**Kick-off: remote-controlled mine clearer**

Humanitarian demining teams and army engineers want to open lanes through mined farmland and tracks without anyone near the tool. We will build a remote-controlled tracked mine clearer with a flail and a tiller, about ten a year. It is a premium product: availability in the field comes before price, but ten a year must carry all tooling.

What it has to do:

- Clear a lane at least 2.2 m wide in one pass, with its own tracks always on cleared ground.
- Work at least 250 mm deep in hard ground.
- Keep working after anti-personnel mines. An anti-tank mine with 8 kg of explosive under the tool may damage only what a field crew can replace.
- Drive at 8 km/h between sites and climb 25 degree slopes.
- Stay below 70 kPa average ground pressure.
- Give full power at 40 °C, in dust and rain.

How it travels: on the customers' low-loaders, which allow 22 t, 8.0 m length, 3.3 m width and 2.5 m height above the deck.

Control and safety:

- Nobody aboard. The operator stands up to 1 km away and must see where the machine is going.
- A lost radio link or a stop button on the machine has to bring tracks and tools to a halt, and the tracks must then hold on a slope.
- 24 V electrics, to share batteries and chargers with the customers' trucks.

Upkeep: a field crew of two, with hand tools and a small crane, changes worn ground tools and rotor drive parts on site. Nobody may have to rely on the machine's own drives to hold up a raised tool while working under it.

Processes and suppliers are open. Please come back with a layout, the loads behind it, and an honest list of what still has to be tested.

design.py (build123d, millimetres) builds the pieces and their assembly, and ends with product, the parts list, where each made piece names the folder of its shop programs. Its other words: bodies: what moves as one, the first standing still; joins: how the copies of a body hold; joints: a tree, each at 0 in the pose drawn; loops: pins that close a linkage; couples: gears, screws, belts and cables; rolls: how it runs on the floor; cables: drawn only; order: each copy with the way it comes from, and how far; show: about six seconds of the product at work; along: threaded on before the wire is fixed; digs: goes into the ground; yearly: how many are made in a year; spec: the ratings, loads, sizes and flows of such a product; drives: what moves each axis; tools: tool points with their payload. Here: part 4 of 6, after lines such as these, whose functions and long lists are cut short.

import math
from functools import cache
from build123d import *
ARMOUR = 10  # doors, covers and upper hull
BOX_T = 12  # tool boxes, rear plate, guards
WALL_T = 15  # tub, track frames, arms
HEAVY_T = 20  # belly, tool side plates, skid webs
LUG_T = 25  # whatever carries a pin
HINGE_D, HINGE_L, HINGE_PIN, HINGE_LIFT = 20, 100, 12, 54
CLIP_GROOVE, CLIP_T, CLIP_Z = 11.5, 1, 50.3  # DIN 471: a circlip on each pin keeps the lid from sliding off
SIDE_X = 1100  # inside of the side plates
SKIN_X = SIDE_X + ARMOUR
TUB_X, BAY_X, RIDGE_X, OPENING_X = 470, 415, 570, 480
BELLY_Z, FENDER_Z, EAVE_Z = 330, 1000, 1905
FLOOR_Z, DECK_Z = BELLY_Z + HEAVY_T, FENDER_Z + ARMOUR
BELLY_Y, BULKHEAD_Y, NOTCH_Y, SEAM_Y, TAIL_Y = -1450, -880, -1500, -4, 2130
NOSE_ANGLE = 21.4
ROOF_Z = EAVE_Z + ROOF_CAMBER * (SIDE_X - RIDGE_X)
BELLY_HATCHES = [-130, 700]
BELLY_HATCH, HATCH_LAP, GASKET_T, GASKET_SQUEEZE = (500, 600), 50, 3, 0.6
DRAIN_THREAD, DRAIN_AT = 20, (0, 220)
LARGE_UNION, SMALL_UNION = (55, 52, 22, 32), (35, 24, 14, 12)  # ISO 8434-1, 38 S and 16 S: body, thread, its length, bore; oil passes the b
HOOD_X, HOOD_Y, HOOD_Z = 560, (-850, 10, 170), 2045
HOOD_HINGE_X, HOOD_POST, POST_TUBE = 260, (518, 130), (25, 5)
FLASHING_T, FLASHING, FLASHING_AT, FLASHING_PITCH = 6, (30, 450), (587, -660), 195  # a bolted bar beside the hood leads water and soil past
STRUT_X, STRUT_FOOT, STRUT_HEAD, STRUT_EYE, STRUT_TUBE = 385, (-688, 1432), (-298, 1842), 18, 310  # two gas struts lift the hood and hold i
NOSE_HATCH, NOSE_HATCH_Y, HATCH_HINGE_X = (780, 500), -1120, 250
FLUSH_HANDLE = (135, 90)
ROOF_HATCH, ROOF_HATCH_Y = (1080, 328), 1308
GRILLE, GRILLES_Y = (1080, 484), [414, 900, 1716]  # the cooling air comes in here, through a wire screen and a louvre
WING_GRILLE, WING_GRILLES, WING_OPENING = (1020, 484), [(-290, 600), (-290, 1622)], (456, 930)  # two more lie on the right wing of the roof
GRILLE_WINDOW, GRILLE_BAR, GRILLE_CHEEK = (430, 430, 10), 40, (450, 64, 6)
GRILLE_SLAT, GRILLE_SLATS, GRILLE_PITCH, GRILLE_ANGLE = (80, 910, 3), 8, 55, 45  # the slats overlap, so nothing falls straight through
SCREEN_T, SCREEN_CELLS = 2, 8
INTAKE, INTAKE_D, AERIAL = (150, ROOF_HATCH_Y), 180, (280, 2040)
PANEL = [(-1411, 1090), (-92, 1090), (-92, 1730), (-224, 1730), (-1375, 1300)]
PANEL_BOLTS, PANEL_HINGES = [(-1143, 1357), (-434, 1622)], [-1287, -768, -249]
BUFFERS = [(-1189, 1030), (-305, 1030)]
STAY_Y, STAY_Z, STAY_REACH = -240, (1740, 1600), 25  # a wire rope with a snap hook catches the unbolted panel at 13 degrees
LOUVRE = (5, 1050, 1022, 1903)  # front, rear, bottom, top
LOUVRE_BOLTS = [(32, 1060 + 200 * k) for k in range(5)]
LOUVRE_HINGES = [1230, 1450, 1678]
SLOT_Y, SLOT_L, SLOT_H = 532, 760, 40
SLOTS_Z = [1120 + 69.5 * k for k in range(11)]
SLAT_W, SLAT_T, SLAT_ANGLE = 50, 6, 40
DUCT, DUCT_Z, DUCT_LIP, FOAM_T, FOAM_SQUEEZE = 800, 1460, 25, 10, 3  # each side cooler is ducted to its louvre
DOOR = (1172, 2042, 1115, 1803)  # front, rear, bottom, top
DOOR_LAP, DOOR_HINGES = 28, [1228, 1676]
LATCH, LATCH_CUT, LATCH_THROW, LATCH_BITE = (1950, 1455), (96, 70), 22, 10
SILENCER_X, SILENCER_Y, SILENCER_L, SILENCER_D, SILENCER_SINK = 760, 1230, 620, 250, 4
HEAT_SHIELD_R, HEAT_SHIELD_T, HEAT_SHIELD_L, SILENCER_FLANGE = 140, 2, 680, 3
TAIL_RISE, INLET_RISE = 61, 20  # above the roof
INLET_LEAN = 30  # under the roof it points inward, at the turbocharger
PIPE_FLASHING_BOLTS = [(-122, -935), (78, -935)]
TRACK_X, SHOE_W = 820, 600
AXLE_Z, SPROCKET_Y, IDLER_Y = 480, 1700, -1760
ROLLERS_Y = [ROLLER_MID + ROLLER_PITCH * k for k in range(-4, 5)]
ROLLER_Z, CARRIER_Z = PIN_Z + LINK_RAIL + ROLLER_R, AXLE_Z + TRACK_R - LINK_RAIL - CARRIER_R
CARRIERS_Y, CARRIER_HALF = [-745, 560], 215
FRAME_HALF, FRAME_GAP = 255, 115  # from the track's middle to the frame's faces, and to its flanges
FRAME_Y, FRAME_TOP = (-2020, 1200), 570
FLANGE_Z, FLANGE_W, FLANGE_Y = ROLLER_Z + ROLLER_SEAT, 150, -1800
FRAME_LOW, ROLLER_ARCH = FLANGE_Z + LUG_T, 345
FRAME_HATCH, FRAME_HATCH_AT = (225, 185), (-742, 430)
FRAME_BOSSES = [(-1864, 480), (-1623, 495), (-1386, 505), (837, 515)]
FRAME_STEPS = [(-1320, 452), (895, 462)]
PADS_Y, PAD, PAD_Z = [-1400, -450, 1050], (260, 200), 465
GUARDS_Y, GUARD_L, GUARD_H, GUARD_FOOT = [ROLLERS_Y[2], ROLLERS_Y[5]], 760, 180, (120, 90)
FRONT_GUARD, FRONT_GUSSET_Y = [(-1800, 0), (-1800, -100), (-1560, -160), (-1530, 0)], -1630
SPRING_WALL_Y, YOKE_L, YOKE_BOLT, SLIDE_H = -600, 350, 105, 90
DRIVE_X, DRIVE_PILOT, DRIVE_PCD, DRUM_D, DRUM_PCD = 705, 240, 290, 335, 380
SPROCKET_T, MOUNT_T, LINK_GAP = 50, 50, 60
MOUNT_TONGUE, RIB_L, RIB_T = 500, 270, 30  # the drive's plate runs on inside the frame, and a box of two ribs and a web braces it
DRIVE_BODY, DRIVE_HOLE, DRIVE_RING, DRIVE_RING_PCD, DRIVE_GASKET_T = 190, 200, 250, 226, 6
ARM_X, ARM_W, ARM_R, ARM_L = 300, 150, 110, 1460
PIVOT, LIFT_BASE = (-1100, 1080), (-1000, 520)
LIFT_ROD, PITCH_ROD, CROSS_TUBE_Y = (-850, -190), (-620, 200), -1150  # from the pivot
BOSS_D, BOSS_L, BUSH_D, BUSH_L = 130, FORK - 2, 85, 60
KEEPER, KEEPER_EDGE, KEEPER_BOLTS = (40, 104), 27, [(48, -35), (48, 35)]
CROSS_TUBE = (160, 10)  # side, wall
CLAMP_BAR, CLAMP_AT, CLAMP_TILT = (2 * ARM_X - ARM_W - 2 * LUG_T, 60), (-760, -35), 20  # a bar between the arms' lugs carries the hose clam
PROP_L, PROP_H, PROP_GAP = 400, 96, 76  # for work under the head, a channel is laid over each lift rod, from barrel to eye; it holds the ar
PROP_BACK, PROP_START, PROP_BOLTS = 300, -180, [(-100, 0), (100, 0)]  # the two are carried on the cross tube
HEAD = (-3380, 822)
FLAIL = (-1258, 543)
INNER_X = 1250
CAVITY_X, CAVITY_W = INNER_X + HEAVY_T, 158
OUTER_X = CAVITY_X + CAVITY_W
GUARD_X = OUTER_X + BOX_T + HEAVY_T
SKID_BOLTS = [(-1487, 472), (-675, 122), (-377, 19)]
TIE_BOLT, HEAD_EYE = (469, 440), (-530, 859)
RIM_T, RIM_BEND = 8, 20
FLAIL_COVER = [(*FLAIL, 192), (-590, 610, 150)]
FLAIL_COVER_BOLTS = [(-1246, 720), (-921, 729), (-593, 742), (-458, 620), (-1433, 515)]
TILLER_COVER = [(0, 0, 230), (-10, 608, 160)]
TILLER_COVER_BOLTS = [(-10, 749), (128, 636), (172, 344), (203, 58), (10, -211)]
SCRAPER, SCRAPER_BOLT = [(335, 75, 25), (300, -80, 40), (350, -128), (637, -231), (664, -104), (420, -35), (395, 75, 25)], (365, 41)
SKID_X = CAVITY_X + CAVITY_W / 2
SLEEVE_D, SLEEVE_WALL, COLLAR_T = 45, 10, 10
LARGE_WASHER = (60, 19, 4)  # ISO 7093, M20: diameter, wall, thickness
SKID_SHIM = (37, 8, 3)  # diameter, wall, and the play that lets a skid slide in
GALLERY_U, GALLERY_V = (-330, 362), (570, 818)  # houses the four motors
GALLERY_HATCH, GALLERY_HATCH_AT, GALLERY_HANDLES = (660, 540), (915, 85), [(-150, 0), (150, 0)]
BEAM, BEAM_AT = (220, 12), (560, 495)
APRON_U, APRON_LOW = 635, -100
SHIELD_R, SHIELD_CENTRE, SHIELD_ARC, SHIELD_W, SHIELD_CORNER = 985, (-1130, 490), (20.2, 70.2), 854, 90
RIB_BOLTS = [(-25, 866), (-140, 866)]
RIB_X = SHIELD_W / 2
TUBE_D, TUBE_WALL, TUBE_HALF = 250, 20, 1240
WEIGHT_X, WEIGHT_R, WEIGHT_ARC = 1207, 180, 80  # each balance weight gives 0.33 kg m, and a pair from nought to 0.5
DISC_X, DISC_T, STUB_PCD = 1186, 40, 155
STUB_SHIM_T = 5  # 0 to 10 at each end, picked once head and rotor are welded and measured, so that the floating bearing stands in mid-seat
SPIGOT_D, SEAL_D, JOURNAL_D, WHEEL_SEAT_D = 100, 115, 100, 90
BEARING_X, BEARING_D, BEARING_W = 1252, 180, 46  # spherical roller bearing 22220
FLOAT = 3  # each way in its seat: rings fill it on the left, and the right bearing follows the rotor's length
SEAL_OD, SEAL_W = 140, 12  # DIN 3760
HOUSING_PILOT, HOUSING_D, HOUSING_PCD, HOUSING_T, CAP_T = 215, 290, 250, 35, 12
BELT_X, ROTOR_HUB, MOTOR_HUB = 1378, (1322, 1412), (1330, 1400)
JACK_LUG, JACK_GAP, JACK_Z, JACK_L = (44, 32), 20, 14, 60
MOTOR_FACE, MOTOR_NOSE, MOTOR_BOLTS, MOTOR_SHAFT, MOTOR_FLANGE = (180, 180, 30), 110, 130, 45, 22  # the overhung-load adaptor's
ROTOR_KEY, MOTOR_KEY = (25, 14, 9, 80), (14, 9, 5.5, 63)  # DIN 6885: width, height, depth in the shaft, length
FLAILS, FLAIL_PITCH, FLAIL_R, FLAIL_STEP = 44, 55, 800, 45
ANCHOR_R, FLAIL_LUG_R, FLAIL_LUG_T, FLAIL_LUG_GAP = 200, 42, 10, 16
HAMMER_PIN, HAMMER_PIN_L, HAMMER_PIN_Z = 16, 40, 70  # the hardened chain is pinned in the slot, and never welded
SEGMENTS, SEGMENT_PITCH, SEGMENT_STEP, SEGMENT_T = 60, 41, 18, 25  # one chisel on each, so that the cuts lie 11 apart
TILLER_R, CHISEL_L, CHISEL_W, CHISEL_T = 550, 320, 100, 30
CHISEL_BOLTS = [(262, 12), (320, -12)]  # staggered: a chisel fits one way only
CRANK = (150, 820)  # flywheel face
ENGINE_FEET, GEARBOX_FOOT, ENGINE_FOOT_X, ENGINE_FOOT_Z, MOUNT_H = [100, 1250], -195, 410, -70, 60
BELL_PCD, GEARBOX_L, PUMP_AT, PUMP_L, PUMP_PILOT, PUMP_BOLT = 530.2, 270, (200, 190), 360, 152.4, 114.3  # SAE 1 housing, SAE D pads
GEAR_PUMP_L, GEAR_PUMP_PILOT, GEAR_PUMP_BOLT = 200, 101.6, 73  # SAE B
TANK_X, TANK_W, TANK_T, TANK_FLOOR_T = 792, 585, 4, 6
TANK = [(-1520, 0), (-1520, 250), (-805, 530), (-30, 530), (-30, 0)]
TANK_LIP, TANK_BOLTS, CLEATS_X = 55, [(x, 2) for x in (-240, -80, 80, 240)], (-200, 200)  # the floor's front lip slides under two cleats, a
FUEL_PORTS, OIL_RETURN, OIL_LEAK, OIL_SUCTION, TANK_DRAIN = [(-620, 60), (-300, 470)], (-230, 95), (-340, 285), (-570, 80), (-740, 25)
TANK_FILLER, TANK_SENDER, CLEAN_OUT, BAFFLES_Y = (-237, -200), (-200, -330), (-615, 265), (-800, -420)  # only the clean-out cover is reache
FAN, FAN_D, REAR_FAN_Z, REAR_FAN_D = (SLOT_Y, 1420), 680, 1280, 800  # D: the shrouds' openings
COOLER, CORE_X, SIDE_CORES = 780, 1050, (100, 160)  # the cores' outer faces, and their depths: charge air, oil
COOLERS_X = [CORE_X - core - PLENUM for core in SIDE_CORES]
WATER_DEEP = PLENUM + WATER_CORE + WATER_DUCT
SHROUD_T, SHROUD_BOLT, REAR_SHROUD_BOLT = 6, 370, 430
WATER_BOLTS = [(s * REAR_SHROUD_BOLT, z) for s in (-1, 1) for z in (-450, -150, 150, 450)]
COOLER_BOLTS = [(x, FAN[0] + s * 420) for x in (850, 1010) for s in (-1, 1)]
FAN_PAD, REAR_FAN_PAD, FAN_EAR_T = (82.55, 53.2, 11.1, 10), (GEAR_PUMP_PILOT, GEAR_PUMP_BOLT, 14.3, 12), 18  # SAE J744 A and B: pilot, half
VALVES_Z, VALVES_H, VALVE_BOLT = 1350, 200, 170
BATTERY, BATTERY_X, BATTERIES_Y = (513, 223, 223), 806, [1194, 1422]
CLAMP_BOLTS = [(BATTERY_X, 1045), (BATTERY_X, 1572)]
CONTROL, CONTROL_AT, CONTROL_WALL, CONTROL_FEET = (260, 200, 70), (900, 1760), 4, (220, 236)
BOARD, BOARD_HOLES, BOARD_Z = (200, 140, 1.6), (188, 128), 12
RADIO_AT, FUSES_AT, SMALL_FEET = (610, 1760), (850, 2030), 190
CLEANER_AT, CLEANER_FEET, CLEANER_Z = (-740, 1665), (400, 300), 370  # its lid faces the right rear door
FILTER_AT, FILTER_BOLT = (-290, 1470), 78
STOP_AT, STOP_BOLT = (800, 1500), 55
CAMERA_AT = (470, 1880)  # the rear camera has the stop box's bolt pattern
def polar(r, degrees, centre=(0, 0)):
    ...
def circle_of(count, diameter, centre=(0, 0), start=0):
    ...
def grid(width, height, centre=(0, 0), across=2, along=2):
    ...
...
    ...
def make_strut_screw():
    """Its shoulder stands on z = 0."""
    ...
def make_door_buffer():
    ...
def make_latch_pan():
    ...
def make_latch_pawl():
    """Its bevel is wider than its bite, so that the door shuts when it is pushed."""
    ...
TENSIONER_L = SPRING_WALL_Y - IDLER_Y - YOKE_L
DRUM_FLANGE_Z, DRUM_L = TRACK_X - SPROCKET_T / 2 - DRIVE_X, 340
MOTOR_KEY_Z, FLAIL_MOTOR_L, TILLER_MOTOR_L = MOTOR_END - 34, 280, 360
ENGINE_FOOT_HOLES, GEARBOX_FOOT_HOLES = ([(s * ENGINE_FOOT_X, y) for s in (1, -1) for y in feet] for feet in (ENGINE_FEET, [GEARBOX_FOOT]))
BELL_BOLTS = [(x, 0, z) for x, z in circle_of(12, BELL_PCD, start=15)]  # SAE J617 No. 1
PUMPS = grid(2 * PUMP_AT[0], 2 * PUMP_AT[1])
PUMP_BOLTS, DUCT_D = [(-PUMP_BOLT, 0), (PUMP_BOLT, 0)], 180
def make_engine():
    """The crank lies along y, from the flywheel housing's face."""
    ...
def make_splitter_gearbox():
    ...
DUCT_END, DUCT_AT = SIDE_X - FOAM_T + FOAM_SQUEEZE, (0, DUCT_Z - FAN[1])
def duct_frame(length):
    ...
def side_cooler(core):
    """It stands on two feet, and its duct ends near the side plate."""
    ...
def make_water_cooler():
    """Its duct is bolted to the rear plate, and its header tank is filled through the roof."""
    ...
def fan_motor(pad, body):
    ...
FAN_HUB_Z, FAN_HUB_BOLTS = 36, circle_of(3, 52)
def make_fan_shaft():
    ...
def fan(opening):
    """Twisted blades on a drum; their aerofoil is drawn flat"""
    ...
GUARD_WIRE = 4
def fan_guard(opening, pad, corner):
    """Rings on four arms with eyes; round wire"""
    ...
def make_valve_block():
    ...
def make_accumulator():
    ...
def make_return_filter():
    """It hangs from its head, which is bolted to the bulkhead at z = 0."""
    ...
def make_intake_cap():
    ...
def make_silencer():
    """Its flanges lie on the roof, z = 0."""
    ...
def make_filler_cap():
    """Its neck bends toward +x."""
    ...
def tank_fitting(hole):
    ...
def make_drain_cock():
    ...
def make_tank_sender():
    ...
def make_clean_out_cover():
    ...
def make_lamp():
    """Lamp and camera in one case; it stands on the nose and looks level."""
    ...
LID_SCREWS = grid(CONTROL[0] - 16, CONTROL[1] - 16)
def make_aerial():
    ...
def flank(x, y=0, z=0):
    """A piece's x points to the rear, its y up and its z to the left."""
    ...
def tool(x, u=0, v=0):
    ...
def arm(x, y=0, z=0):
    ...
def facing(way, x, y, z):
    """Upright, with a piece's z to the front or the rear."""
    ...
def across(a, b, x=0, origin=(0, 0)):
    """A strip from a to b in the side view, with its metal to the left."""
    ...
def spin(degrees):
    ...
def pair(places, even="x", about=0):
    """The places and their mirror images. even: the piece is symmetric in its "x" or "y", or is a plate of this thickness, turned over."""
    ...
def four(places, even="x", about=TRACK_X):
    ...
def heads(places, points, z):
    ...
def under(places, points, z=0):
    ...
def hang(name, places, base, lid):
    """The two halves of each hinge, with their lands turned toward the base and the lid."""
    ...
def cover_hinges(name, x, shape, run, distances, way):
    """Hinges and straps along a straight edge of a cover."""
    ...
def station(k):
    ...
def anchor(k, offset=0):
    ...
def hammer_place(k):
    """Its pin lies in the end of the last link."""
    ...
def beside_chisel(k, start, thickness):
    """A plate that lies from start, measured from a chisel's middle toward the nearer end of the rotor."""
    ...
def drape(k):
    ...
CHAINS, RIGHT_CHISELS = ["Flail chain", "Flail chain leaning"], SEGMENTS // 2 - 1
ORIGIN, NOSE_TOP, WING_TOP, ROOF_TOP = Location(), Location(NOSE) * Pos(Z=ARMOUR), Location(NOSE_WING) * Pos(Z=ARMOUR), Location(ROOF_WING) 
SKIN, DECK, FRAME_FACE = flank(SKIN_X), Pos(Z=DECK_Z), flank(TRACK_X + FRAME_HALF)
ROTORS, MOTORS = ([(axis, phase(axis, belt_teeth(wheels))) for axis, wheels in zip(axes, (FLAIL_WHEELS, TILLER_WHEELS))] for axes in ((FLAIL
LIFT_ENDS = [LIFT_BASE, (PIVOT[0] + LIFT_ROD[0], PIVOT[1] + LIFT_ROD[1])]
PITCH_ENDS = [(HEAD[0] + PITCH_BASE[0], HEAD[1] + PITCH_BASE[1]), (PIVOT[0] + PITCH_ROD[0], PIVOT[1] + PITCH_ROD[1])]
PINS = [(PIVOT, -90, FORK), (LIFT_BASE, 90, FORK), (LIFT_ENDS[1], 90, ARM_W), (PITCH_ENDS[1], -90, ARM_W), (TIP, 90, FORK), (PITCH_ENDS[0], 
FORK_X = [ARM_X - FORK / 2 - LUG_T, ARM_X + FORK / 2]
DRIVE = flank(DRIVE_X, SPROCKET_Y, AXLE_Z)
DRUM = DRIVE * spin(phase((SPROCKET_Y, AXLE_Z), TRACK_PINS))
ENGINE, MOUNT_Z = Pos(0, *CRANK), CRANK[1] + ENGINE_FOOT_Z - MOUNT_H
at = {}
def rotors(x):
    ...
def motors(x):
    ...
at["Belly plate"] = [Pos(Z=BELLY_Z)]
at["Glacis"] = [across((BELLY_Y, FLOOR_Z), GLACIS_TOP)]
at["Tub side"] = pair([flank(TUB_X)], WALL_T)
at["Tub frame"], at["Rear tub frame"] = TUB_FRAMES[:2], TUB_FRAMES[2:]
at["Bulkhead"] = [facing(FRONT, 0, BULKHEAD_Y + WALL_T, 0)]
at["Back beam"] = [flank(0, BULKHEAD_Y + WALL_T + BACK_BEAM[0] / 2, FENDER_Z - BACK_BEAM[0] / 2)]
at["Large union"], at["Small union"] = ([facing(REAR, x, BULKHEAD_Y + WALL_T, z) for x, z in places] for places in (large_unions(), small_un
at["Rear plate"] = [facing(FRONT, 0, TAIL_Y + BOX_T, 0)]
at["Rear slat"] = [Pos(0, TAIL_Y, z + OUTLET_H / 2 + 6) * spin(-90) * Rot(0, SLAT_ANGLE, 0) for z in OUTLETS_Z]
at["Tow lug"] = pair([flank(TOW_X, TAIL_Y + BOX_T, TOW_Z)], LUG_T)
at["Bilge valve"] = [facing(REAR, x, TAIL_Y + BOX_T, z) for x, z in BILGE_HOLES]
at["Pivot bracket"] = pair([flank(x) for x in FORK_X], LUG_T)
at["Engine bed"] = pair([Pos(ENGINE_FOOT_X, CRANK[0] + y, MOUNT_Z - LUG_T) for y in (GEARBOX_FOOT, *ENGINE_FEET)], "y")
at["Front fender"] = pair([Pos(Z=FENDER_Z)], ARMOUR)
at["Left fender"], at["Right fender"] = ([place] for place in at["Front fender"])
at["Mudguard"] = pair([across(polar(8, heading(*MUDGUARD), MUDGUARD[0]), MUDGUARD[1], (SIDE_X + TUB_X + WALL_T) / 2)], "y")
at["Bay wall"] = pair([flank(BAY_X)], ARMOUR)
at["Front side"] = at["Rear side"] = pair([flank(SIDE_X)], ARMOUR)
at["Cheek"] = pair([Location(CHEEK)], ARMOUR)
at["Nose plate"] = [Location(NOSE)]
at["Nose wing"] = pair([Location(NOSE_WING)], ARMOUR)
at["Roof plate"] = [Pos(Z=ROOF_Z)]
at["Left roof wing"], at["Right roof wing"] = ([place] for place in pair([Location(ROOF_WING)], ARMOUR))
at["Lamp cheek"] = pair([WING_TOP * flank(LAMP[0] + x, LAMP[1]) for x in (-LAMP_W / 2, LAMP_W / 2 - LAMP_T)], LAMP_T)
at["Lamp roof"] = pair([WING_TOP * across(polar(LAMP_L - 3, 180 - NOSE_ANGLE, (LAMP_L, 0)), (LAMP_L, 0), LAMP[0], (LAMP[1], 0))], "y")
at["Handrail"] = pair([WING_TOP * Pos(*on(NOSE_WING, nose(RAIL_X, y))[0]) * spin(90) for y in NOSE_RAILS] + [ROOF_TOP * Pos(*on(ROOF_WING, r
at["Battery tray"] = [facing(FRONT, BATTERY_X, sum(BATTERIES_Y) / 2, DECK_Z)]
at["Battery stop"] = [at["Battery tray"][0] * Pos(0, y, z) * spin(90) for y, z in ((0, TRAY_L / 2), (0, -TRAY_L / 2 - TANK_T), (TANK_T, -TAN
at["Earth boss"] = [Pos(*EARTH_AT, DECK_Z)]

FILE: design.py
# Hatches and doors
at["Belly gasket"] = [Pos(0, y, BELLY_Z - GASKET_T) for y in BELLY_HATCHES]
at["Belly hatch"] = [place * Pos(Z=GASKET_SQUEEZE - ARMOUR) for place in at["Belly gasket"]]
at["Belly bolt"] = under(at["Belly hatch"], hatch_bolts(BELLY_HATCH))
at["Drain plug"] = under(at["Belly hatch"], [DRAIN_AT])
at["Nose hatch"] = [NOSE_TOP * Pos(*NOSE_HATCH_AT)]
HATCH_AXIS = tuple((at["Nose hatch"][0] * Pos(0, -(NOSE_HATCH[1] + HINGE_D) / 2, HINGE_D / 2)).position)[1:]
at["Hatch hinge"], at["Hatch hinge socket"] = ([flank(x, *HATCH_AXIS) * spin(angle) for x in (-HATCH_HINGE_X, HATCH_HINGE_X)] for angle in (NOSE_ANGLE - 90, NOSE_ANGLE))
at["Flush handle"] = heads(at["Nose hatch"], [FLUSH_HANDLE], ARMOUR)
at["Handle bolt"] = heads(at["Flush handle"], latch_bolts(), 3)
at["Roof hatch"] = [Pos(0, ROOF_HATCH_Y, ROOF_Z + ARMOUR)]
at["Roof grille"] = [Pos(0, y, ROOF_Z + ARMOUR) for y in GRILLES_Y]
at["Wing grille"] = pair([ROOF_TOP * Pos(*centre) * spin(-90) for centre in WING_GRILLES])[len(WING_GRILLES):]
GRILLES = at["Roof grille"] + at["Wing grille"]
at["Grille cheek"] = [place * flank(x, -GRILLE_CHEEK[0] / 2, -GRILLE_CHEEK[1] / 2) for place in GRILLES for x in (-GRILLE_SLAT[1] / 2 - GRILLE_CHEEK[2], GRILLE_SLAT[1] / 2)]
at["Grille slat"] = [place * Pos(0, (k - (GRILLE_SLATS - 1) / 2) * GRILLE_PITCH, -GRILLE_CHEEK[1] / 2) * spin(90) * Rot(0, -GRILLE_ANGLE, 0) * Pos(-GRILLE_SLAT[0] / 2, 0, -GRILLE_SLAT[2] / 2)
                     for place in GRILLES for k in range(GRILLE_SLATS)]
at["Roof screen"], at["Wing screen"] = (heads(at[name], [(0, 0)], ARMOUR) for name in ("Roof grille", "Wing grille"))
at["Grille bolt"] = heads(at["Roof screen"], hatch_bolts(GRILLE, along=2), SCREEN_T) + heads(at["Wing screen"], hatch_bolts(WING_GRILLE, along=2), SCREEN_T)
at["Hatch handle"] = [place * spin(90) for place in heads(at["Roof grille"], [(0, 0)], ARMOUR)]
at["Hatch bolt"] = heads(at["Nose hatch"], hatch_bolts(NOSE_HATCH, along=2), ARMOUR) + heads(at["Roof hatch"], hatch_bolts(ROOF_HATCH, along=2), ARMOUR)
at["Intake cap"] = [Pos(*INTAKE, ROOF_Z + 2 * ARMOUR)]
at["Intake bolt"] = heads(at["Intake cap"], circle_of(3, 250), 6)
at["Aerial"] = [Pos(*AERIAL, ROOF_Z + ARMOUR)]
at["Hood plate"] = [across(HOOD_FOOT, HOOD_KNEE)]
at["Hood crown"] = [Pos(Z=HOOD_Z)]
at["Hood cheek"] = pair([flank(HOOD_X - ARMOUR)], ARMOUR)
at["Hood lip"] = [across((HOOD_Y[2], ROOF_Z + ARMOUR), (HOOD_Y[2], HOOD_Z))]
at["Hood flashing"] = pair([WING_TOP * Pos(*FLASHING_SEAT)])
at["Hood post"] = pair([Pos(*HOOD_POST, ROOF_Z + ARMOUR)])
at["Hood bolt"] = pair([Pos(*HOOD_POST, HOOD_Z + ARMOUR)])
at["Hood handle"] = [facing(REAR, 0, HOOD_Y[2], HOOD_Z + ARMOUR / 2)]
at["Strut bracket"], at["Hood lug"] = (pair([flank(STRUT_X, *eye)], WALL_T) for eye in (STRUT_FOOT, STRUT_HEAD))
at["Strut rod"], at["Strut tube"] = (pair([flank(STRUT_X - EYE_T / 2 - 0.5, *a) * spin(heading(a, b))], "y") for a, b in ((STRUT_FOOT, STRUT_HEAD), (STRUT_HEAD, STRUT_FOOT)))
at["Strut screw"] = pair(under([flank(STRUT_X)], [STRUT_FOOT, STRUT_HEAD]))
HOOD_ANGLE = heading(HOOD_FOOT, HOOD_KNEE)
HOOD_AXIS = polar(HINGE_D / 2 / math.cos(math.radians((90 + HOOD_ANGLE - NOSE_ANGLE) / 2)), 135 + (HOOD_ANGLE + NOSE_ANGLE) / 2, HOOD_FOOT)
at["Hood hinge"], at["Hood hinge socket"] = ([flank(x, *HOOD_AXIS) * spin(angle) for x in (-HOOD_HINGE_X, HOOD_HINGE_X)] for angle in (NOSE_ANGLE - 90, HOOD_ANGLE))
at["Side panel"] = at["Louvre door"] = at["Rear door"] = pair([SKIN], ARMOUR)
hang("Panel hinge", [facing(FRONT, SKIN_X + HINGE_D / 2, y, PANEL[0][1] - HINGE_D / 2) for y in PANEL_HINGES], 180, 90)
hang("Louvre hinge", [Pos(SKIN_X + HINGE_D / 2, LOUVRE[1] + HINGE_D / 2, z) for z in LOUVRE_HINGES], 180, -90)
hang("Door hinge", [Pos(SKIN_X + HINGE_D / 2, DOOR[0] - HINGE_D / 2, z) for z in DOOR_HINGES], 180, 90)
at["Panel buffer"] = pair(heads([SKIN], BUFFERS, 0))
at["Stay eye"], at["Panel eye"] = (pair([facing(REAR, x, STAY_Y - RIM_T / 2, z)], RIM_T) for x, z in zip((SIDE_X, SKIN_X), STAY_Z))
at["Door bolt"] = pair(heads([SKIN], PANEL_BOLTS + LOUVRE_BOLTS, ARMOUR))
at["Louvre slat"] = pair([Pos(SKIN_X, SLOT_Y, z + SLOT_H / 2 + 3) * spin(180) * Rot(0, SLAT_ANGLE, 0) for z in SLOTS_Z], "y")
at["Latch"] = at["Latch pawl"] = pair(heads([SKIN], [LATCH], ARMOUR), "y")
at["Latch bolt"] = heads(at["Latch"], latch_bolts(), 3)
at["Silencer"] = [ROOF_TOP * Pos(*SILENCER)]
at["Heat shield"] = [at["Silencer"][0] * Pos(Z=SILENCER_FLANGE) * Rot(90, 0, 0)]
at["Silencer bolt"] = heads(at["Silencer"], SILENCER_BOLTS, SILENCER_FLANGE + HEAT_SHIELD_T)
at["Tail pipe"] = [at["Silencer"][0] * Location(Plane((0, SILENCER_L / 2, TAIL_RISE), (5, 0, 3), REAR))]
at["Inlet pipe"] = [at["Silencer"][0] * Location(Plane((0, -SILENCER_L / 2, INLET_RISE), Vector(DOWN).rotate(Axis.Y, INLET_LEAN), FRONT))]
at["Pipe flashing"] = at["Silencer"]
at["Flashing bolt"] = heads(at["Hood flashing"], FLASHING_BOLTS, FLASHING_T) + heads(at["Pipe flashing"], PIPE_FLASHING_BOLTS, FLASHING_T)
at["Lamp"] = pair([WING_TOP * Pos(*LAMP_SEAT)])
at["Lamp bolt"] = under(at["Lamp"], [(-55, 0), (55, 0)], -ARMOUR)

# Inside the hull
at["Tank floor"] = pair([Pos(TANK_X, 0, DECK_Z)])
at["Fuel tank shell"], at["Oil tank shell"] = ([flank(x, 0, DECK_Z + TANK_FLOOR_T)] for x in (TANK_X, -TANK_X))
at["Tank outer side"] = pair([at["Fuel tank shell"][0] * Pos(Z=TANK_W / 2 - TANK_T)], TANK_T)
INNER_SIDES = pair([at["Fuel tank shell"][0] * Pos(Z=-TANK_W / 2)], TANK_T)
at["Tank inner side"], at["Oil tank inner side"] = ([place] for place in INNER_SIDES)
at["Tank baffle"] = pair([facing(FRONT, TANK_X, y, DECK_Z + TANK_FLOOR_T) for y in BAFFLES_Y])
at["Tank fitting"] = under(INNER_SIDES[:1], FUEL_PORTS) + heads(INNER_SIDES[1:], [OIL_RETURN, OIL_LEAK], TANK_T)
at["Suction fitting"] = heads(INNER_SIDES[1:], [OIL_SUCTION], TANK_T)
at["Drain cock"] = under(INNER_SIDES[:1], [TANK_DRAIN]) + heads(INNER_SIDES[1:], [TANK_DRAIN], TANK_T)
at["Clean-out cover"] = pair(heads(at["Tank outer side"][:1], [CLEAN_OUT], TANK_T))
at["Tank cleat"] = pair([flank(TANK_X + x - BOX_T / 2, TANK[0][0] - TANK_LIP, DECK_Z) for x in CLEATS_X], BOX_T)
at["Filler cap"], at["Tank sender"] = (pair([Pos(TANK_X + x, y, DECK_Z + TANK_FLOOR_T + TANK[2][1]) * spin(180)], "y") for x, y in (TANK_FILLER, TANK_SENDER))
at["Tank bolt"] = heads(at["Tank floor"], TANK_BOLTS, TANK_FLOOR_T)
COOLERS = [pair([flank(x, *FAN)])[s] for s, x in enumerate(COOLERS_X)]
at["Charge-air cooler"], at["Oil cooler"] = ([place] for place in COOLERS)
at["Duct seal"] = pair([flank(DUCT_END, *FAN)])
at["Water cooler"] = [facing(REAR, 0, TAIL_Y - WATER_DEEP, REAR_FAN_Z)]
at["Water cooler bolt"] = heads(at["Water cooler"], WATER_BOLTS, WATER_DEEP + BOX_T)
at["Cooler bolt"] = pair(heads([DECK], COOLER_BOLTS, 20))
at["Fan shroud"] = at["Fan motor"] = at["Fan shaft"] = at["Fan"] = at["Fan guard"] = [place * Pos(Z=-SHROUD_T) for place in COOLERS]
at["Rear fan shroud"] = at["Rear fan motor"] = at["Rear fan shaft"] = at["Rear fan"] = at["Rear fan guard"] = [at["Water cooler"][0] * Pos(Z=-SHROUD_T)]
at["Shroud bolt"] = under(at["Fan shroud"], grid(2 * SHROUD_BOLT, 2 * SHROUD_BOLT), -GUARD_WIRE) + under(at["Rear fan shroud"], grid(2 * REAR_SHROUD_BOLT, 2 * REAR_SHROUD_BOLT), -GUARD_WIRE)
at["Fan ring"], at["Rear fan ring"] = COOLERS, at["Water cooler"]
for name, pad in (("Fan motor", FAN_PAD), ("Rear fan motor", REAR_FAN_PAD)):
    at[name + " bolt"], at[name + " nut"] = heads(at[name], circle_of(2, 2 * pad[1]), SHROUD_T), under(at[name], circle_of(2, 2 * pad[1]), -FAN_EAR_T)
at["Fan bolt"] = heads(at["Fan"] + at["Rear fan"], FAN_HUB_BOLTS, FAN_HUB_Z + 6)
at["Valve block"] = [facing(REAR, 0, BULKHEAD_Y + WALL_T, VALVES_Z)]
at["Valve bolt"] = heads(at["Valve block"], grid(2 * VALVE_BOLT, 90), 20)
at["Accumulator"] = [at["Valve block"][0] * Pos(-150, 0, 85) * Rot(0, -90, 0)]
at["Return filter"] = [facing(REAR, FILTER_AT[0], BULKHEAD_Y + WALL_T, FILTER_AT[1])]
at["Filter bolt"] = heads(at["Return filter"], circle_of(2, 2 * FILTER_BOLT), 10)
at["Engine"] = at["Splitter gearbox"] = [ENGINE]
at["Engine mount"] = [Pos(x, CRANK[0] + y, MOUNT_Z) for x, y in ENGINE_FOOT_HOLES + GEARBOX_FOOT_HOLES]
at["Engine bolt"] = heads([ENGINE], ENGINE_FOOT_HOLES + GEARBOX_FOOT_HOLES, ENGINE_FOOT_Z + 25)
at["Bell bolt"] = [ENGINE * facing(FRONT, x, -20, z) for x, _, z in BELL_BOLTS]
at["Piston pump"] = [ENGINE * facing(FRONT, x, -GEARBOX_L, z) for x, z in PUMPS]
at["Pump bolt"] = heads(at["Piston pump"], PUMP_BOLTS, 20)
at["Gear pump"] = heads(at["Piston pump"][::2], [(0, 0)], PUMP_L)
at["Gear pump bolt"] = heads(at["Gear pump"], circle_of(2, 2 * GEAR_PUMP_BOLT), 20)
at["Air cleaner"] = [Pos(*CLEANER_AT, DECK_Z)]
at["Cleaner bolt"] = heads(at["Air cleaner"], grid(*CLEANER_FEET), 10)
at["Battery"] = [Pos(BATTERY_X, y, DECK_Z + TANK_T) for y in BATTERIES_Y]
at["Battery clamp"] = [Pos(BATTERY_X, sum(BATTERIES_Y) / 2, DECK_Z + TANK_T + BATTERY[2])]
at["Clamp bolt"] = heads([DECK], CLAMP_BOLTS, TANK_T + BATTERY[2] + ARMOUR)
at["Box mount"] = heads([DECK], grid(*CONTROL_FEET, CONTROL_AT), 0)
at["Control box"] = [Pos(*CONTROL_AT, DECK_Z + 20)]
at["Controller board"] = [at["Control box"][0] * Pos(Z=BOARD_Z)]
at["Board screw"] = heads(at["Controller board"], grid(*BOARD_HOLES), BOARD[2])
at["Control lid"] = [at["Control box"][0] * Pos(Z=CONTROL[2])]
at["Lid screw"] = heads(at["Control lid"], LID_SCREWS, 5)
at["Radio receiver"], at["Fuse box"] = [Pos(*RADIO_AT, DECK_Z)], [Pos(*FUSES_AT, DECK_Z) * spin(90)]
at["Stop box"] = at["Stop button"] = [facing(REAR, STOP_AT[0], TAIL_Y + BOX_T, STOP_AT[1])]
at["Rear camera"] = [facing(REAR, CAMERA_AT[0], TAIL_Y + BOX_T, CAMERA_AT[1])]
at["Foot bolt"] = heads(at["Control box"], grid(*CONTROL_FEET), 5) + heads(at["Radio receiver"] + at["Fuse box"], small_feet(), 5) + heads(at["Stop box"] + at["Rear camera"], [(0, -STOP_BOLT), (0, STOP_BOLT)], 5)
at["Cable grommet"] = under(at["Lamp"], [(0, 0)], -ARMOUR) + under(at["Stop box"] + at["Rear camera"], [(0, 0)], -BOX_T) + [facing(REAR, x, BULKHEAD_Y + WALL_T, z) for x, z in lead_holes()]

# Undercarriage
at["Frame outer side"] = pair([flank(TRACK_X + FRAME_HALF - WALL_T)], WALL_T)
at["Frame inner side"] = pair([flank(TRACK_X - FRAME_HALF)], WALL_T)
at["Frame top"] = pair([Pos(TRACK_X, 0, FRAME_TOP)])
at["Frame flange"] = four([Pos(TRACK_X, 0, FLANGE_Z)], LUG_T)
at["Frame end"] = pair([facing(FRONT, TRACK_X, FRAME_Y[1] + WALL_T, 0)], WALL_T)
at["Spring wall"] = pair([facing(REAR, TRACK_X, SPRING_WALL_Y, 0)])
at["Idler rail"] = four([Pos(TRACK_X + FRAME_HALF - WALL_T - 50, IDLER_Y - 190, AXLE_Z - SLIDE_H - LUG_T) * spin(90)], "y")
at["Frame pad"] = pair([flank(TUB_X + WALL_T, y, PAD_Z) for y in PADS_Y])
at["Frame bolt"] = under(at["Frame pad"], pad_bolts(), -WALL_T)
at["Drive mount"] = pair([DRIVE * Pos(Z=-MOUNT_T)], MOUNT_T)
RIB_CORNER = Pos(DRIVE_X - MOUNT_T, FRAME_Y[1] + WALL_T)
at["Mount rib"] = pair([RIB_CORNER * Pos(Z=z) for z in (FRAME_LOW, FRAME_TOP - RIB_T)], RIB_T)
at["Mount web"] = pair([RIB_CORNER * Pos(*WEB_ENDS[0], (FRAME_LOW + FRAME_TOP) / 2) * spin(heading(*WEB_ENDS)) * Rot(-90, 0, 0)], "y")
at["Carrier bracket"] = four([flank(TRACK_X + CARRIER_HALF, y, CARRIER_Z) for y in CARRIERS_Y])
at["Carrier bolt"] = heads(at["Carrier bracket"], [(0, 0)], HEAVY_T)
at["Carrier axle"] = at["Carrier roller"] = pair([flank(TRACK_X, y, CARRIER_Z) for y in CARRIERS_Y])
at["Frame boss"] = pair(heads([FRAME_FACE], FRAME_BOSSES, 0))
at["Frame step"] = pair(heads([FRAME_FACE], FRAME_STEPS, 0))
at["Frame hatch"] = pair(heads([FRAME_FACE], [FRAME_HATCH_AT], 0))
at["Frame hatch bolt"] = heads(at["Frame hatch"], frame_hatch_bolts(), ARMOUR)
at["Front guard"] = four([flank(TRACK_X + FRAME_GAP, 0, FLANGE_Z)], BOX_T)
at["Front gusset"] = four([facing(FRONT, TRACK_X + FRAME_GAP + BOX_T, FRONT_GUSSET_Y, FLANGE_Z)], BOX_T)
at["Roller guard"] = four([flank(TRACK_X + FRAME_GAP, y, FLANGE_Z) for y in GUARDS_Y])
at["Guard foot"] = four([Pos(TRACK_X + FRAME_GAP + BOX_T, y, FLANGE_Z - BOX_T) for y in guard_feet()], "y")
at["Guard gusset"] = four([facing(FRONT, TRACK_X + FRAME_GAP + BOX_T, y + BOX_T / 2, FLANGE_Z - BOX_T) for y in guard_feet()], BOX_T)
at["Guard bolt"] = four(under([Pos(TRACK_X, 0, FLANGE_Z)], guard_bolts(), -BOX_T))
at["Roller axle"] = at["Bottom roller"] = pair([flank(TRACK_X, y, ROLLER_Z) for y in ROLLERS_Y])
at["Roller bolt"] = four(under([Pos(TRACK_X, 0, ROLLER_Z)], roller_bolts(), 15))
at["Idler yoke"] = at["Idler"] = pair([flank(TRACK_X, IDLER_Y, AXLE_Z)], 0)
at["Track tensioner"] = pair([facing(REAR, TRACK_X, IDLER_Y + YOKE_L, AXLE_Z)])
at["Yoke bolt"] = heads(at["Track tensioner"], circle_of(2, 2 * YOKE_BOLT), 20)
at["Spring bolt"] = heads(at["Track tensioner"], circle_of(2, 2 * YOKE_BOLT), TENSIONER_L + HEAVY_T)
at["Drive motor"], at["Drive drum"] = pair([DRIVE]), pair([DRUM], "y")
at["Drive bolt"] = under(at["Drive motor"], drive_bolts(), -MOUNT_T)
at["Drive gasket"] = pair(under([flank(TUB_X)], [(SPROCKET_Y, AXLE_Z)]))
at["Drive ring"] = heads(at["Drive gasket"], [(0, 0)], DRIVE_GASKET_T - 1.5 * GASKET_SQUEEZE)
at["Ring bolt"] = heads(at["Drive ring"], ring_bolts(), RIM_T)
at["Sprocket"] = heads(at["Drive drum"], [(0, 0)], DRUM_FLANGE_Z)
at["Sprocket bolt"] = heads(at["Sprocket"], circle_of(12, DRUM_PCD), SPROCKET_T)
at["Track"] = pair([flank(TRACK_X)], 0)

# Lift
at["Arm cheek"] = four([arm(ARM_X + ARM_W / 2 - WALL_T)], WALL_T, ARM_X)
at["Arm chord"] = pair([across((-ARM_L, z), (0, z), ARM_X, PIVOT) for z in (10 - ARM_R, ARM_R - 10 - WALL_T)], "y")
at["Arm lug"] = four([arm(ARM_X + ARM_W / 2)], LUG_T, ARM_X)
at["Arm boss"] = pair([arm(ARM_X, y) for y in (0, -ARM_L)])
at["Arm bush"] = [place * turn * Pos(Z=BOSS_L / 2 - BUSH_L) for place in at["Arm boss"] for turn in (ORIGIN, Rot(180, 0, 0))]
at["Cross tube"] = [arm(0, CROSS_TUBE_Y)]
at["Hose clamp"] = [facing(FRONT, 0, PIVOT[0] + CLAMP_AT[0], PIVOT[1] + CLAMP_AT[1]) * Rot(-CLAMP_TILT, 0, 0)]
at["Clamp bar"] = [at["Hose clamp"][0] * Pos(X=-CLAMP_BAR[0] / 2) * Rot(90, 0, 0)]
at["Prop back"] = [facing(way, 0, PIVOT[0] + CROSS_TUBE_Y + way[1] * CROSS_TUBE[0] / 2, PIVOT[1]) for way in (FRONT, REAR)]
at["Prop cheek"] = [place * Pos(PROP_START, y, PROP_H / 2) * Rot(90, 0, 0) for place in at["Prop back"] for y in (-PROP_GAP / 2, PROP_GAP / 2 + ARMOUR)]
at["Prop bolt"] = heads(at["Prop back"], PROP_BOLTS, ARMOUR)
at["Pin"] = pair([flank(ARM_X - gap / 2 - LUG_T - 25, *centre) * spin(angle) for centre, angle, gap in PINS], "y")
at["Keeper"] = heads(at["Pin"], [(0, 0)], 25 - ARMOUR)
at["Keeper bolt"] = under(at["Keeper"], KEEPER_BOLTS)
at["Lift barrel"], at["Lift rod"] = (pair([flank(ARM_X, *end) * spin(heading(*LIFT_ENDS))], 0) for end in LIFT_ENDS)
at["Pitch barrel"], at["Pitch rod"] = (pair([flank(ARM_X, *end) * spin(heading(*PITCH_ENDS)) * Rot(180, 0, 0)], 0) for end in PITCH_ENDS)

# Tool frame
GUARD_FACE, BOX_FACE, GALLERY_TOP = tool(GUARD_X + BOX_T), tool(OUTER_X + BOX_T), Pos(0, HEAD[0], HEAD[1] + GALLERY_V[1])
at["Tool side"] = pair([tool(INNER_X)], HEAVY_T)
at["Upper rim"] = at["Lower rim"] = pair([tool(SKID_X)], 0)
at["Box side"] = pair([tool(OUTER_X)], BOX_T)
at["Guard spacer"] = pair([BOX_FACE], HEAVY_T)
at["Tiller guard"] = pair([tool(GUARD_X)], BOX_T)
at["Guard screw"] = pair(heads([GUARD_FACE], guard_screws(), 0))
at["Ear spacer"] = pair(heads([BOX_FACE], [SKID_BOLTS[2], TIE_BOLT], 0))
at["Tie sleeve"] = pair([tool(CAVITY_X, *TIE_BOLT)])
at["Ear collar"] = pair(heads([GUARD_FACE], [SKID_BOLTS[2], TIE_BOLT], 0))
at["Ear bolt"] = heads(at["Ear collar"], [(0, 0)], COLLAR_T)
at["Scraper"] = pair([GUARD_FACE], ARMOUR)
at["Gallery floor"] = [across((GALLERY_U[0], GALLERY_V[0]), (0, GALLERY_V[0]), 0, HEAD)]
at["Gallery front"] = [across((GALLERY_U[0], GALLERY_V[1] - BOX_T), (GALLERY_U[0], 0), 0, HEAD)]
at["Gallery rear"] = [facing(REAR, 0, HEAD[0] + GALLERY_U[1] - BOX_T, HEAD[1] + GALLERY_MID)]
at["Gallery top"] = [GALLERY_TOP * Pos(Z=-BOX_T)]

at["Gallery hatch"] = pair([GALLERY_TOP * Pos(*GALLERY_HATCH_AT)])
at["Gallery bolt"] = heads(at["Gallery hatch"], hatch_bolts(GALLERY_HATCH), ARMOUR)
at["Gallery handle"] = [place * spin(90) for place in heads(at["Gallery hatch"], GALLERY_HANDLES, ARMOUR)]
at["Coupling block"] = heads(at["Gallery rear"], [(0, 0)], BOX_T)
at["Coupling bolt"] = heads(at["Coupling block"], COUPLER_BOLTS, 20)
at["Cross beam"] = [tool(0, *BEAM_AT)]
at["Apron"] = [across((APRON_U, BEAM_AT[1] - BEAM[0] / 2), (APRON_U, APRON_LOW), 0, HEAD)]
at["Head lug"] = pair([tool(x) for x in FORK_X], LUG_T)
at["Flail cover"], at["Tiller cover"] = pair([BOX_FACE], ARMOUR), pair([GUARD_FACE], ARMOUR)
at["Cover bolt"] = pair(heads([BOX_FACE], FLAIL_COVER_BOLTS, ARMOUR) + heads([GUARD_FACE], TILLER_COVER_BOLTS + [SCRAPER_BOLT], ARMOUR))
cover_hinges("Flail cover", OUTER_X + BOX_T, FLAIL_COVER, 0, [160, 590], 1)
cover_hinges("Tiller cover", GUARD_X + BOX_T, TILLER_COVER, 1, [70, 490], -1)
at["Skid shoe"] = pair([tool(SKID_X)], 0)
at["Skid web"] = pair([tool(SKID_X - HEAVY_T / 2)], HEAVY_T)
at["Skid stay"] = pair([tool(OUTER_X - BOX_T - 8)], BOX_T)
at["Skid sleeve"] = pair([tool(CAVITY_X, *bolt) for bolt in SKID_BOLTS])
at["Skid shim"] = heads(at["Skid sleeve"], [(0, 0)], CAVITY_W - SKID_SHIM[2])
at["Skid washer"] = pair(heads([BOX_FACE], SKID_BOLTS[:2], 0))
at["Skid bolt"] = heads(at["Skid washer"], [(0, 0)], LARGE_WASHER[2])
at["Shield panel"] = [tool(k * SHIELD_W, *SHIELD_CENTRE) * spin(SHIELD_ARC[0]) for k in (1, 0, -1)]
at["End rib"], at["Middle rib"] = pair([tool(CAVITY_X)], BOX_T), pair([tool(RIB_X - BOX_T / 2)], BOX_T)
at["Rib lug"] = pair([tool(RIB_X + BOX_T / 2)], HEAVY_T)
at["Rib washer"] = pair(heads(at["End rib"][:1], RIB_BOLTS[:1], BOX_T))
at["Rib bolt"] = pair(heads(at["Rib washer"][:1], [(0, 0)], LARGE_WASHER[2]) + under(at["Middle rib"][:1], RIB_BOLTS))

# Rotors and their drives: flail, then tiller
at["Rotor tube"] = [tool(-TUBE_HALF, *axis) for axis, _ in ROTORS]
at["Balance weight"] = pair([tool(WEIGHT_X, *axis) * spin(angle) for axis, _ in ROTORS for angle in (90, -90)], "y")
at["End disc"] = at["Stub shim"] = rotors(DISC_X - STUB_SHIM_T)
at["Stub shaft"] = rotors(DISC_X)
at["Stub screw"] = heads(at["Stub shaft"], circle_of(8, STUB_PCD), STUB_FLANGE_T)
at["Bearing housing"] = pair([tool(CAVITY_X) * place for place in HOUSINGS], "y")
at["Grease nipple"] = [place * Location(Plane(NIPPLE_SEAT, REAR, OUT)) for place in at["Bearing housing"]]
at["Bearing cap"] = heads(at["Bearing housing"], [(0, 0)], HOUSING_T)
at["Housing bolt"] = heads(at["Bearing cap"], housing_bolts(), CAP_T)
at["Bearing inner ring"] = at["Bearing outer ring"] = rotors(BEARING_X)
at["Housing seal"] = under(at["Bearing housing"], [(0, 0)], GUARD_Z + 4 + SEAL_W)  # its lip faces the labyrinth: it keeps soil out, and lets spent grease through
at["Cap seal"] = under(at["Bearing cap"], [(0, 0)], SEAL_W - 2)
at["Rotor key"] = heads(at["Stub shaft"], [(WHEEL_SEAT_D / 2 - ROTOR_KEY[2], 0)], KEY_Z)
at["Locating ring"] = [tool(x, *axis) for axis, _ in ROTORS for x in (BEARING_X - FLOAT, BEARING_X + BEARING_W)]
at["Seal sleeve"] = rotors(BEARING_X + BEARING_W)
at["Flail pulley"], at["Tiller pulley"] = rotors(BELT_X)[::2], rotors(BELT_X)[1::2]
at["Rotor washer"] = rotors(ROTOR_HUB[1])
at["Rotor end bolt"] = heads(at["Rotor washer"], END_BOLTS, ARMOUR)
at["Flail motor"], at["Tiller motor"] = (pair([tool(INNER_X, *axis)]) for axis, _ in MOTORS)
at["Flail motor shaft"], at["Tiller motor shaft"] = motors(INNER_X)[::2], motors(INNER_X)[1::2]
at["Motor slide"] = pair([tool(CAVITY_X) * place for place in SLIDES], "y")
at["Motor bolt"] = heads(at["Motor slide"], motor_bolts(), HEAVY_T)
at["Jack lug"] = [place * Location(Plane((-MOTOR_FACE[0] / 2 - JACK_GAP, 0, 0), FRONT, IN)) for place in at["Motor slide"]]
at["Jack nut"], at["Jack screw"] = (heads(at["Jack lug"], [(0, JACK_Z)], z) for z in (HEAVY_T, JACK_L - JACK_GAP))
at["Motor key"] = heads(motors(INNER_X), [(MOTOR_SHAFT / 2 - MOTOR_KEY[2], 0)], MOTOR_KEY_Z)
at["Motor pulley"], at["Motor washer"], at["Motor end bolt"] = motors(BELT_X), motors(MOTOR_HUB[1]), motors(MOTOR_HUB[1] + ARMOUR)
at["Flail belt"] = at["Tiller belt"] = pair([tool(BELT_X)], 0)
LUG_FACE = FLAIL_LUG_GAP / 2 + FLAIL_LUG_T
at["Flail lug"] = [tool(station(k) + x, *FLAIL) * spin(90 + flail_angle(k)) for k in range(FLAILS) for x in (-LUG_FACE, FLAIL_LUG_GAP / 2)]
at.update({name: [anchor(k) * Rot(0, 180 * n * (flail_angle(k) < 0), 0) for k in range(FLAILS) if drape(k) == n] for n, name in enumerate(CHAINS)})
at["Hammer"] = [hammer_place(k) for k in range(FLAILS)]
at["Hammer pin"] = [place * facing(FRONT, 0, 0, HAMMER_PIN_Z) for place in at["Hammer"]]
OUTWARD = [anchor(k) * Rot(180 * (k < FLAILS / 2 - 2), 0, 0) for k in range(FLAILS)]
at["Flail bolt"], at["Flail nut"] = under(OUTWARD, [(0, 0)], -LUG_FACE), heads(OUTWARD, [(0, 0)], LUG_FACE)
at["Tiller segment"] = [beside_chisel(k, -CHISEL_T / 2 - SEGMENT_T, SEGMENT_T) for k in range(SEGMENTS)]
at["Chisel pocket"] = [beside_chisel(k, -CHISEL_T / 2, HEAVY_T) for k in range(SEGMENTS)]
at["Chisel"] = [beside_chisel(k, -CHISEL_T / 2, CHISEL_T) for k in range(SEGMENTS)]
at["Chisel bolt"] = under(at["Chisel"][:RIGHT_CHISELS], CHISEL_BOLTS) + heads(at["Chisel"][RIGHT_CHISELS:], CHISEL_BOLTS, CHISEL_T)
HINGES = ["Hood hinge", "Hatch hinge", "Panel hinge", "Louvre hinge", "Door hinge", "Flail cover hinge", "Tiller cover hinge"]
at.update({name + " clip": heads(at[name], [(0, 0)], CLIP_Z) for name in HINGES})

BOLTS = {  # ISO 4017, class 10.9, all set with threadlocker: thread, length
    "Belly bolt": (12, 30), "Handle bolt": (6, 12), "Hatch bolt": (10, 20), "Intake bolt": (8, 16), "Hood bolt": (10, 80), "Door bolt": (10, 20), "Latch bolt": (6, 12),
    "Silencer bolt": (10, 16), "Lamp bolt": (8, 20), "Tank bolt": (10, 16), "Cooler bolt": (10, 30), "Water cooler bolt": (12, 35), "Shroud bolt": (12, 30), "Fan bolt": (8, 20),
    "Valve bolt": (12, 35), "Filter bolt": (12, 25), "Engine bolt": (16, 45), "Bell bolt": (10, 45), "Pump bolt": (20, 45), "Gear pump bolt": (12, 40), "Cleaner bolt": (10, 20), "Clamp bolt": (10, 250),
    "Foot bolt": (8, 16), "Frame bolt": (20, 50), "Carrier bolt": (16, 45), "Frame hatch bolt": (12, 25), "Guard bolt": (16, 35), "Roller bolt": (16, 45), "Yoke bolt": (16, 45),
    "Spring bolt": (16, 40), "Drive bolt": (16, 75), "Ring bolt": (8, 25), "Sprocket bolt": (16, 75), "Keeper bolt": (12, 30), "Ear bolt": (20, 230), "Gallery bolt": (10, 20), "Coupling bolt": (12, 35),
    "Cover bolt": (10, 20), "Skid bolt": (20, 200), "Rib bolt": (20, 35), "Housing bolt": (16, 65), "Rotor end bolt": (12, 30), "Motor bolt": (16, 60), "Motor end bolt": (16, 35),
    "Jack screw": (12, JACK_L), "Chisel bolt": (20, 50), "Fan motor bolt": (FAN_PAD[3], 40), "Rear fan motor bolt": (REAR_FAN_PAD[3], 45), "Grille bolt": (10, 25), "Flashing bolt": (10, 16), "Prop bolt": (10, 20)}
FLAIL_BOLT = (16, 60, (27, 10))  # EN 14399-4: the chain bears on its plain shank, and its lock nut is only run up snug


def placed(name, piece):
    return [place * piece for place in at[name]]


def bolts(name):
    return placed(name, hex_bolt(*BOLTS[name]))


if __name__ == "__main__":
    assembly = Compound(children=[
        *placed("Belly plate", make_belly_plate()),  # Belly plate
        *placed("Glacis", make_glacis()),  # Glacis
        *placed("Tub side", make_tub_side()),  # Tub side
        *placed("Tub frame", make_tub_frame()),  # Tub frame
        *placed("Rear tub frame", make_rear_tub_frame()),  # Rear tub frame
        *placed("Bulkhead", make_bulkhead()),  # Bulkhead
        *placed("Back beam", make_back_beam()),  # Back beam
        *placed("Large union", union(LARGE_UNION)),  # Large union
        *placed("Small union", union(SMALL_UNION)),  # Small union
        *placed("Rear plate", make_rear_plate()),  # Rear plate
        *placed("Rear slat", make_louvre_slat()),  # Rear slat
        *placed("Tow lug", make_tow_lug()),  # Tow lug
        *placed("Bilge valve", make_bilge_valve()),  # Bilge valve
        *placed("Pivot bracket", make_pivot_bracket()),  # Pivot bracket
        *placed("Engine bed", make_engine_bed()),  # Engine bed
        *placed("Front fender", make_front_fender()),  # Front fender
        *placed("Left fender", make_left_fender()),  # Left fender
        *placed("Right fender", make_right_fender()),  # Right fender
        *placed("Mudguard", make_mudguard()),  # Mudguard
        *placed("Bay wall", make_bay_wall()),  # Bay wall
        *placed("Front side", make_front_side()),  # Front side
        *placed("Rear side", make_rear_side()),  # Rear side
        *placed("Cheek", make_cheek()),  # Cheek
        *placed("Nose plate", make_nose_plate()),  # Nose plate
        *placed("Nose wing", make_nose_wing()),  # Nose wing
        *placed("Roof plate", make_roof_plate()),  # Roof plate
        *placed("Left roof wing", make_left_roof_wing()),  # Left roof wing
        *placed("Right roof wing", make_right_roof_wing()),  # Right roof wing
        *placed("Lamp cheek", make_lamp_cheek()),  # Lamp cheek
        *placed("Lamp roof", make_lamp_roof()),  # Lamp roof
        *placed("Handrail", make_handrail()),  # Handrail
        *placed("Battery tray", make_battery_tray()),  # Battery tray
        *placed("Battery stop", make_battery_stop()),  # Battery stop
        *placed("Earth boss", make_earth_boss()),  # Earth boss
        *placed("Belly gasket", make_belly_gasket()),  # Belly gasket
        *placed("Belly hatch", make_belly_hatch()),  # Belly hatch
        *bolts("Belly bolt"),  # Belly bolt
        *placed("Drain plug", make_drain_plug()),  # Drain plug
        *placed("Nose hatch", make_nose_hatch()),  # Nose hatch
        *placed("Hatch hinge", hinge_half(True)),  # Hatch hinge
        *placed("Hatch hinge socket", hinge_half(False)),  # Hatch hinge socket
        *placed("Hatch hinge clip", make_hinge_clip()),  # Hatch hinge clip
        *placed("Flush handle", make_latch_pan()),  # Flush handle
        *bolts("Handle bolt"),  # Handle bolt
        *placed("Roof hatch", make_roof_hatch()),  # Roof hatch
        *placed("Roof grille", make_roof_grille()),  # Roof grille

        *placed("Wing grille", make_wing_grille()),  # Wing grille
        *placed("Grille cheek", make_grille_cheek()),  # Grille cheek
        *placed("Grille slat", make_grille_slat()),  # Grille slat
        *placed("Roof screen", screen(GRILLE)),  # Roof screen
        *placed("Wing screen", screen(WING_GRILLE)),  # Wing screen
        *bolts("Grille bolt"),  # Grille bolt
        *placed("Hatch handle", make_handle()),  # Hatch handle
        *bolts("Hatch bolt"),  # Hatch bolt
        *placed("Intake cap", make_intake_cap()),  # Intake cap
        *bolts("Intake bolt"),  # Intake bolt
        *placed("Aerial", make_aerial()),  # Aerial
        *placed("Hood plate", make_hood_plate()),  # Hood plate
        *placed("Hood crown", make_hood_crown()),  # Hood crown
        *placed("Hood cheek", make_hood_cheek()),  # Hood cheek
        *placed("Hood lip", make_hood_lip()),  # Hood lip
        *placed("Hood flashing", make_hood_flashing()),  # Hood flashing
        *placed("Hood post", make_hood_post()),  # Hood post
        *bolts("Hood bolt"),  # Hood bolt
        *placed("Hood handle", make_handle()),  # Hood handle
        *placed("Hood lug", make_hood_lug()),  # Hood lug
        *placed("Strut bracket", make_strut_bracket()),  # Strut bracket
        *placed("Strut rod", make_strut_rod()),  # Strut rod
        *placed("Strut tube", make_strut_tube()),  # Strut tube
        *placed("Strut screw", make_strut_screw()),  # Strut screw
        *placed("Hood hinge", hinge_half(True)),  # Hood hinge
        *placed("Hood hinge socket", hinge_half(False)),  # Hood hinge socket
        *placed("Hood hinge clip", make_hinge_clip()),  # Hood hinge clip
        *placed("Side panel", make_side_panel()),  # Side panel
        *placed("Louvre door", make_louvre_door()),  # Louvre door
        *placed("Rear door", make_rear_door()),  # Rear door
        *placed("Panel hinge", hinge_half(True)),  # Panel hinge
        *placed("Panel hinge socket", hinge_half(False)),  # Panel hinge socket
        *placed("Panel hinge clip", make_hinge_clip()),  # Panel hinge clip
        *placed("Louvre hinge", hinge_half(True)),  # Louvre hinge
        *placed("Louvre hinge socket", hinge_half(False)),  # Louvre hinge socket
        *placed("Louvre hinge clip", make_hinge_clip()),  # Louvre hinge clip
        *placed("Door hinge", hinge_half(True)),  # Door hinge
        *placed("Door hinge socket", hinge_half(False)),  # Door hinge socket
        *placed("Door hinge clip", make_hinge_clip()),  # Door hinge clip
        *placed("Panel buffer", make_door_buffer()),  # Panel buffer
        *placed("Stay eye", make_stay_eye()),  # Stay eye
        *placed("Panel eye", make_stay_eye()),  # Panel eye
        *bolts("Door bolt"),  # Door bolt
        *placed("Louvre slat", make_louvre_slat()),  # Louvre slat
        *placed("Latch", make_latch_pan()),  # Latch
        *placed("Latch pawl", make_latch_pawl()),  # Latch pawl
        *bolts("Latch bolt"),  # Latch bolt
        *placed("Silencer", make_silencer()),  # Silencer
        *placed("Heat shield", make_heat_shield()),  # Heat shield
        *bolts("Silencer bolt"),  # Silencer bolt
        *placed("Tail pipe", make_tail_pipe()),  # Tail pipe
        *placed("Inlet pipe", make_inlet_pipe()),  # Inlet pipe
        *placed("Pipe flashing", make_pipe_flashing()),  # Pipe flashing
        *bolts("Flashing bolt"),  # Flashing bolt
        *placed("Lamp", make_lamp()),  # Lamp
        *bolts("Lamp bolt"),  # Lamp bolt
        *placed("Tank floor", make_tank_floor()),  # Tank floor
        *placed("Fuel tank shell", make_fuel_tank_shell()),  # Fuel tank shell
        *placed("Oil tank shell", make_oil_tank_shell()),  # Oil tank shell
        *placed("Tank outer side", make_tank_outer_side()),  # Tank outer side
        *placed("Tank inner side", make_tank_inner_side()),  # Tank inner side
        *placed("Oil tank inner side", make_oil_tank_inner_side()),  # Oil tank inner side
        *placed("Tank baffle", make_tank_baffle()),  # Tank baffle
        *placed("Tank fitting", tank_fitting(NECK_HOLE)),  # Tank fitting
        *placed("Suction fitting", tank_fitting(SUCTION_HOLE)),  # Suction fitting
        *placed("Drain cock", make_drain_cock()),  # Drain cock
        *placed("Tank sender", make_tank_sender()),  # Tank sender
        *placed("Clean-out cover", make_clean_out_cover()),  # Clean-out cover
        *placed("Tank cleat", make_tank_cleat()),  # Tank cleat
        *placed("Filler cap", make_filler_cap()),  # Filler cap
        *bolts("Tank bolt"),  # Tank bolt
        *placed("Water cooler", make_water_cooler()),  # Water cooler
        *bolts("Water cooler bolt"),  # Water cooler bolt
        *placed("Charge-air cooler", side_cooler(SIDE_CORES[0])),  # Charge-air cooler
        *placed("Oil cooler", side_cooler(SIDE_CORES[1])),  # Oil cooler
        *placed("Duct seal", duct_frame(FOAM_T)),  # Duct seal
        *bolts("Cooler bolt"),  # Cooler bolt
        *placed("Fan shroud", make_fan_shroud()),  # Fan shroud
        *placed("Fan ring", make_fan_ring()),  # Fan ring
        *placed("Fan motor", fan_motor(FAN_PAD, (76, 110, 110))),  # Fan motor
        *placed("Fan shaft", make_fan_shaft()),  # Fan shaft
        *placed("Fan", fan(FAN_D)),  # Fan
        *placed("Fan guard", fan_guard(FAN_D, FAN_PAD, SHROUD_BOLT)),  # Fan guard
        *placed("Rear fan shroud", make_rear_fan_shroud()),  # Rear fan shroud
        *placed("Rear fan ring", make_rear_fan_ring()),  # Rear fan ring
        *placed("Rear fan motor", fan_motor(REAR_FAN_PAD, (105, 130, 140))),  # Rear fan motor
        *placed("Rear fan shaft", make_fan_shaft()),  # Rear fan shaft
        *placed("Rear fan", fan(REAR_FAN_D)),  # Rear fan
        *placed("Rear fan guard", fan_guard(REAR_FAN_D, REAR_FAN_PAD, REAR_SHROUD_BOLT)),  # Rear fan guard
        *bolts("Shroud bolt"),  # Shroud bolt
        *bolts("Fan motor bolt"),  # Fan motor bolt
        *placed("Fan motor nut", lock_nut(FAN_PAD[3])),  # Fan motor nut
        *bolts("Rear fan motor bolt"),  # Rear fan motor bolt
        *placed("Rear fan motor nut", lock_nut(REAR_FAN_PAD[3])),  # Rear fan motor nut
        *bolts("Fan bolt"),  # Fan bolt
        *placed("Valve block", make_valve_block()),  # Valve block
        *bolts("Valve bolt"),  # Valve bolt
        *placed("Accumulator", make_accumulator()),  # Accumulator
        *placed("Return filter", make_return_filter()),  # Return filter
        *bolts("Filter bolt"),  # Filter bolt
        *placed("Engine", make_engine()),  # Engine
        *placed("Splitter gearbox", make_splitter_gearbox()),  # Splitter gearbox
        *placed("Engine mount", rubber_mount(100, MOUNT_H, 16, 20)),  # Engine mount
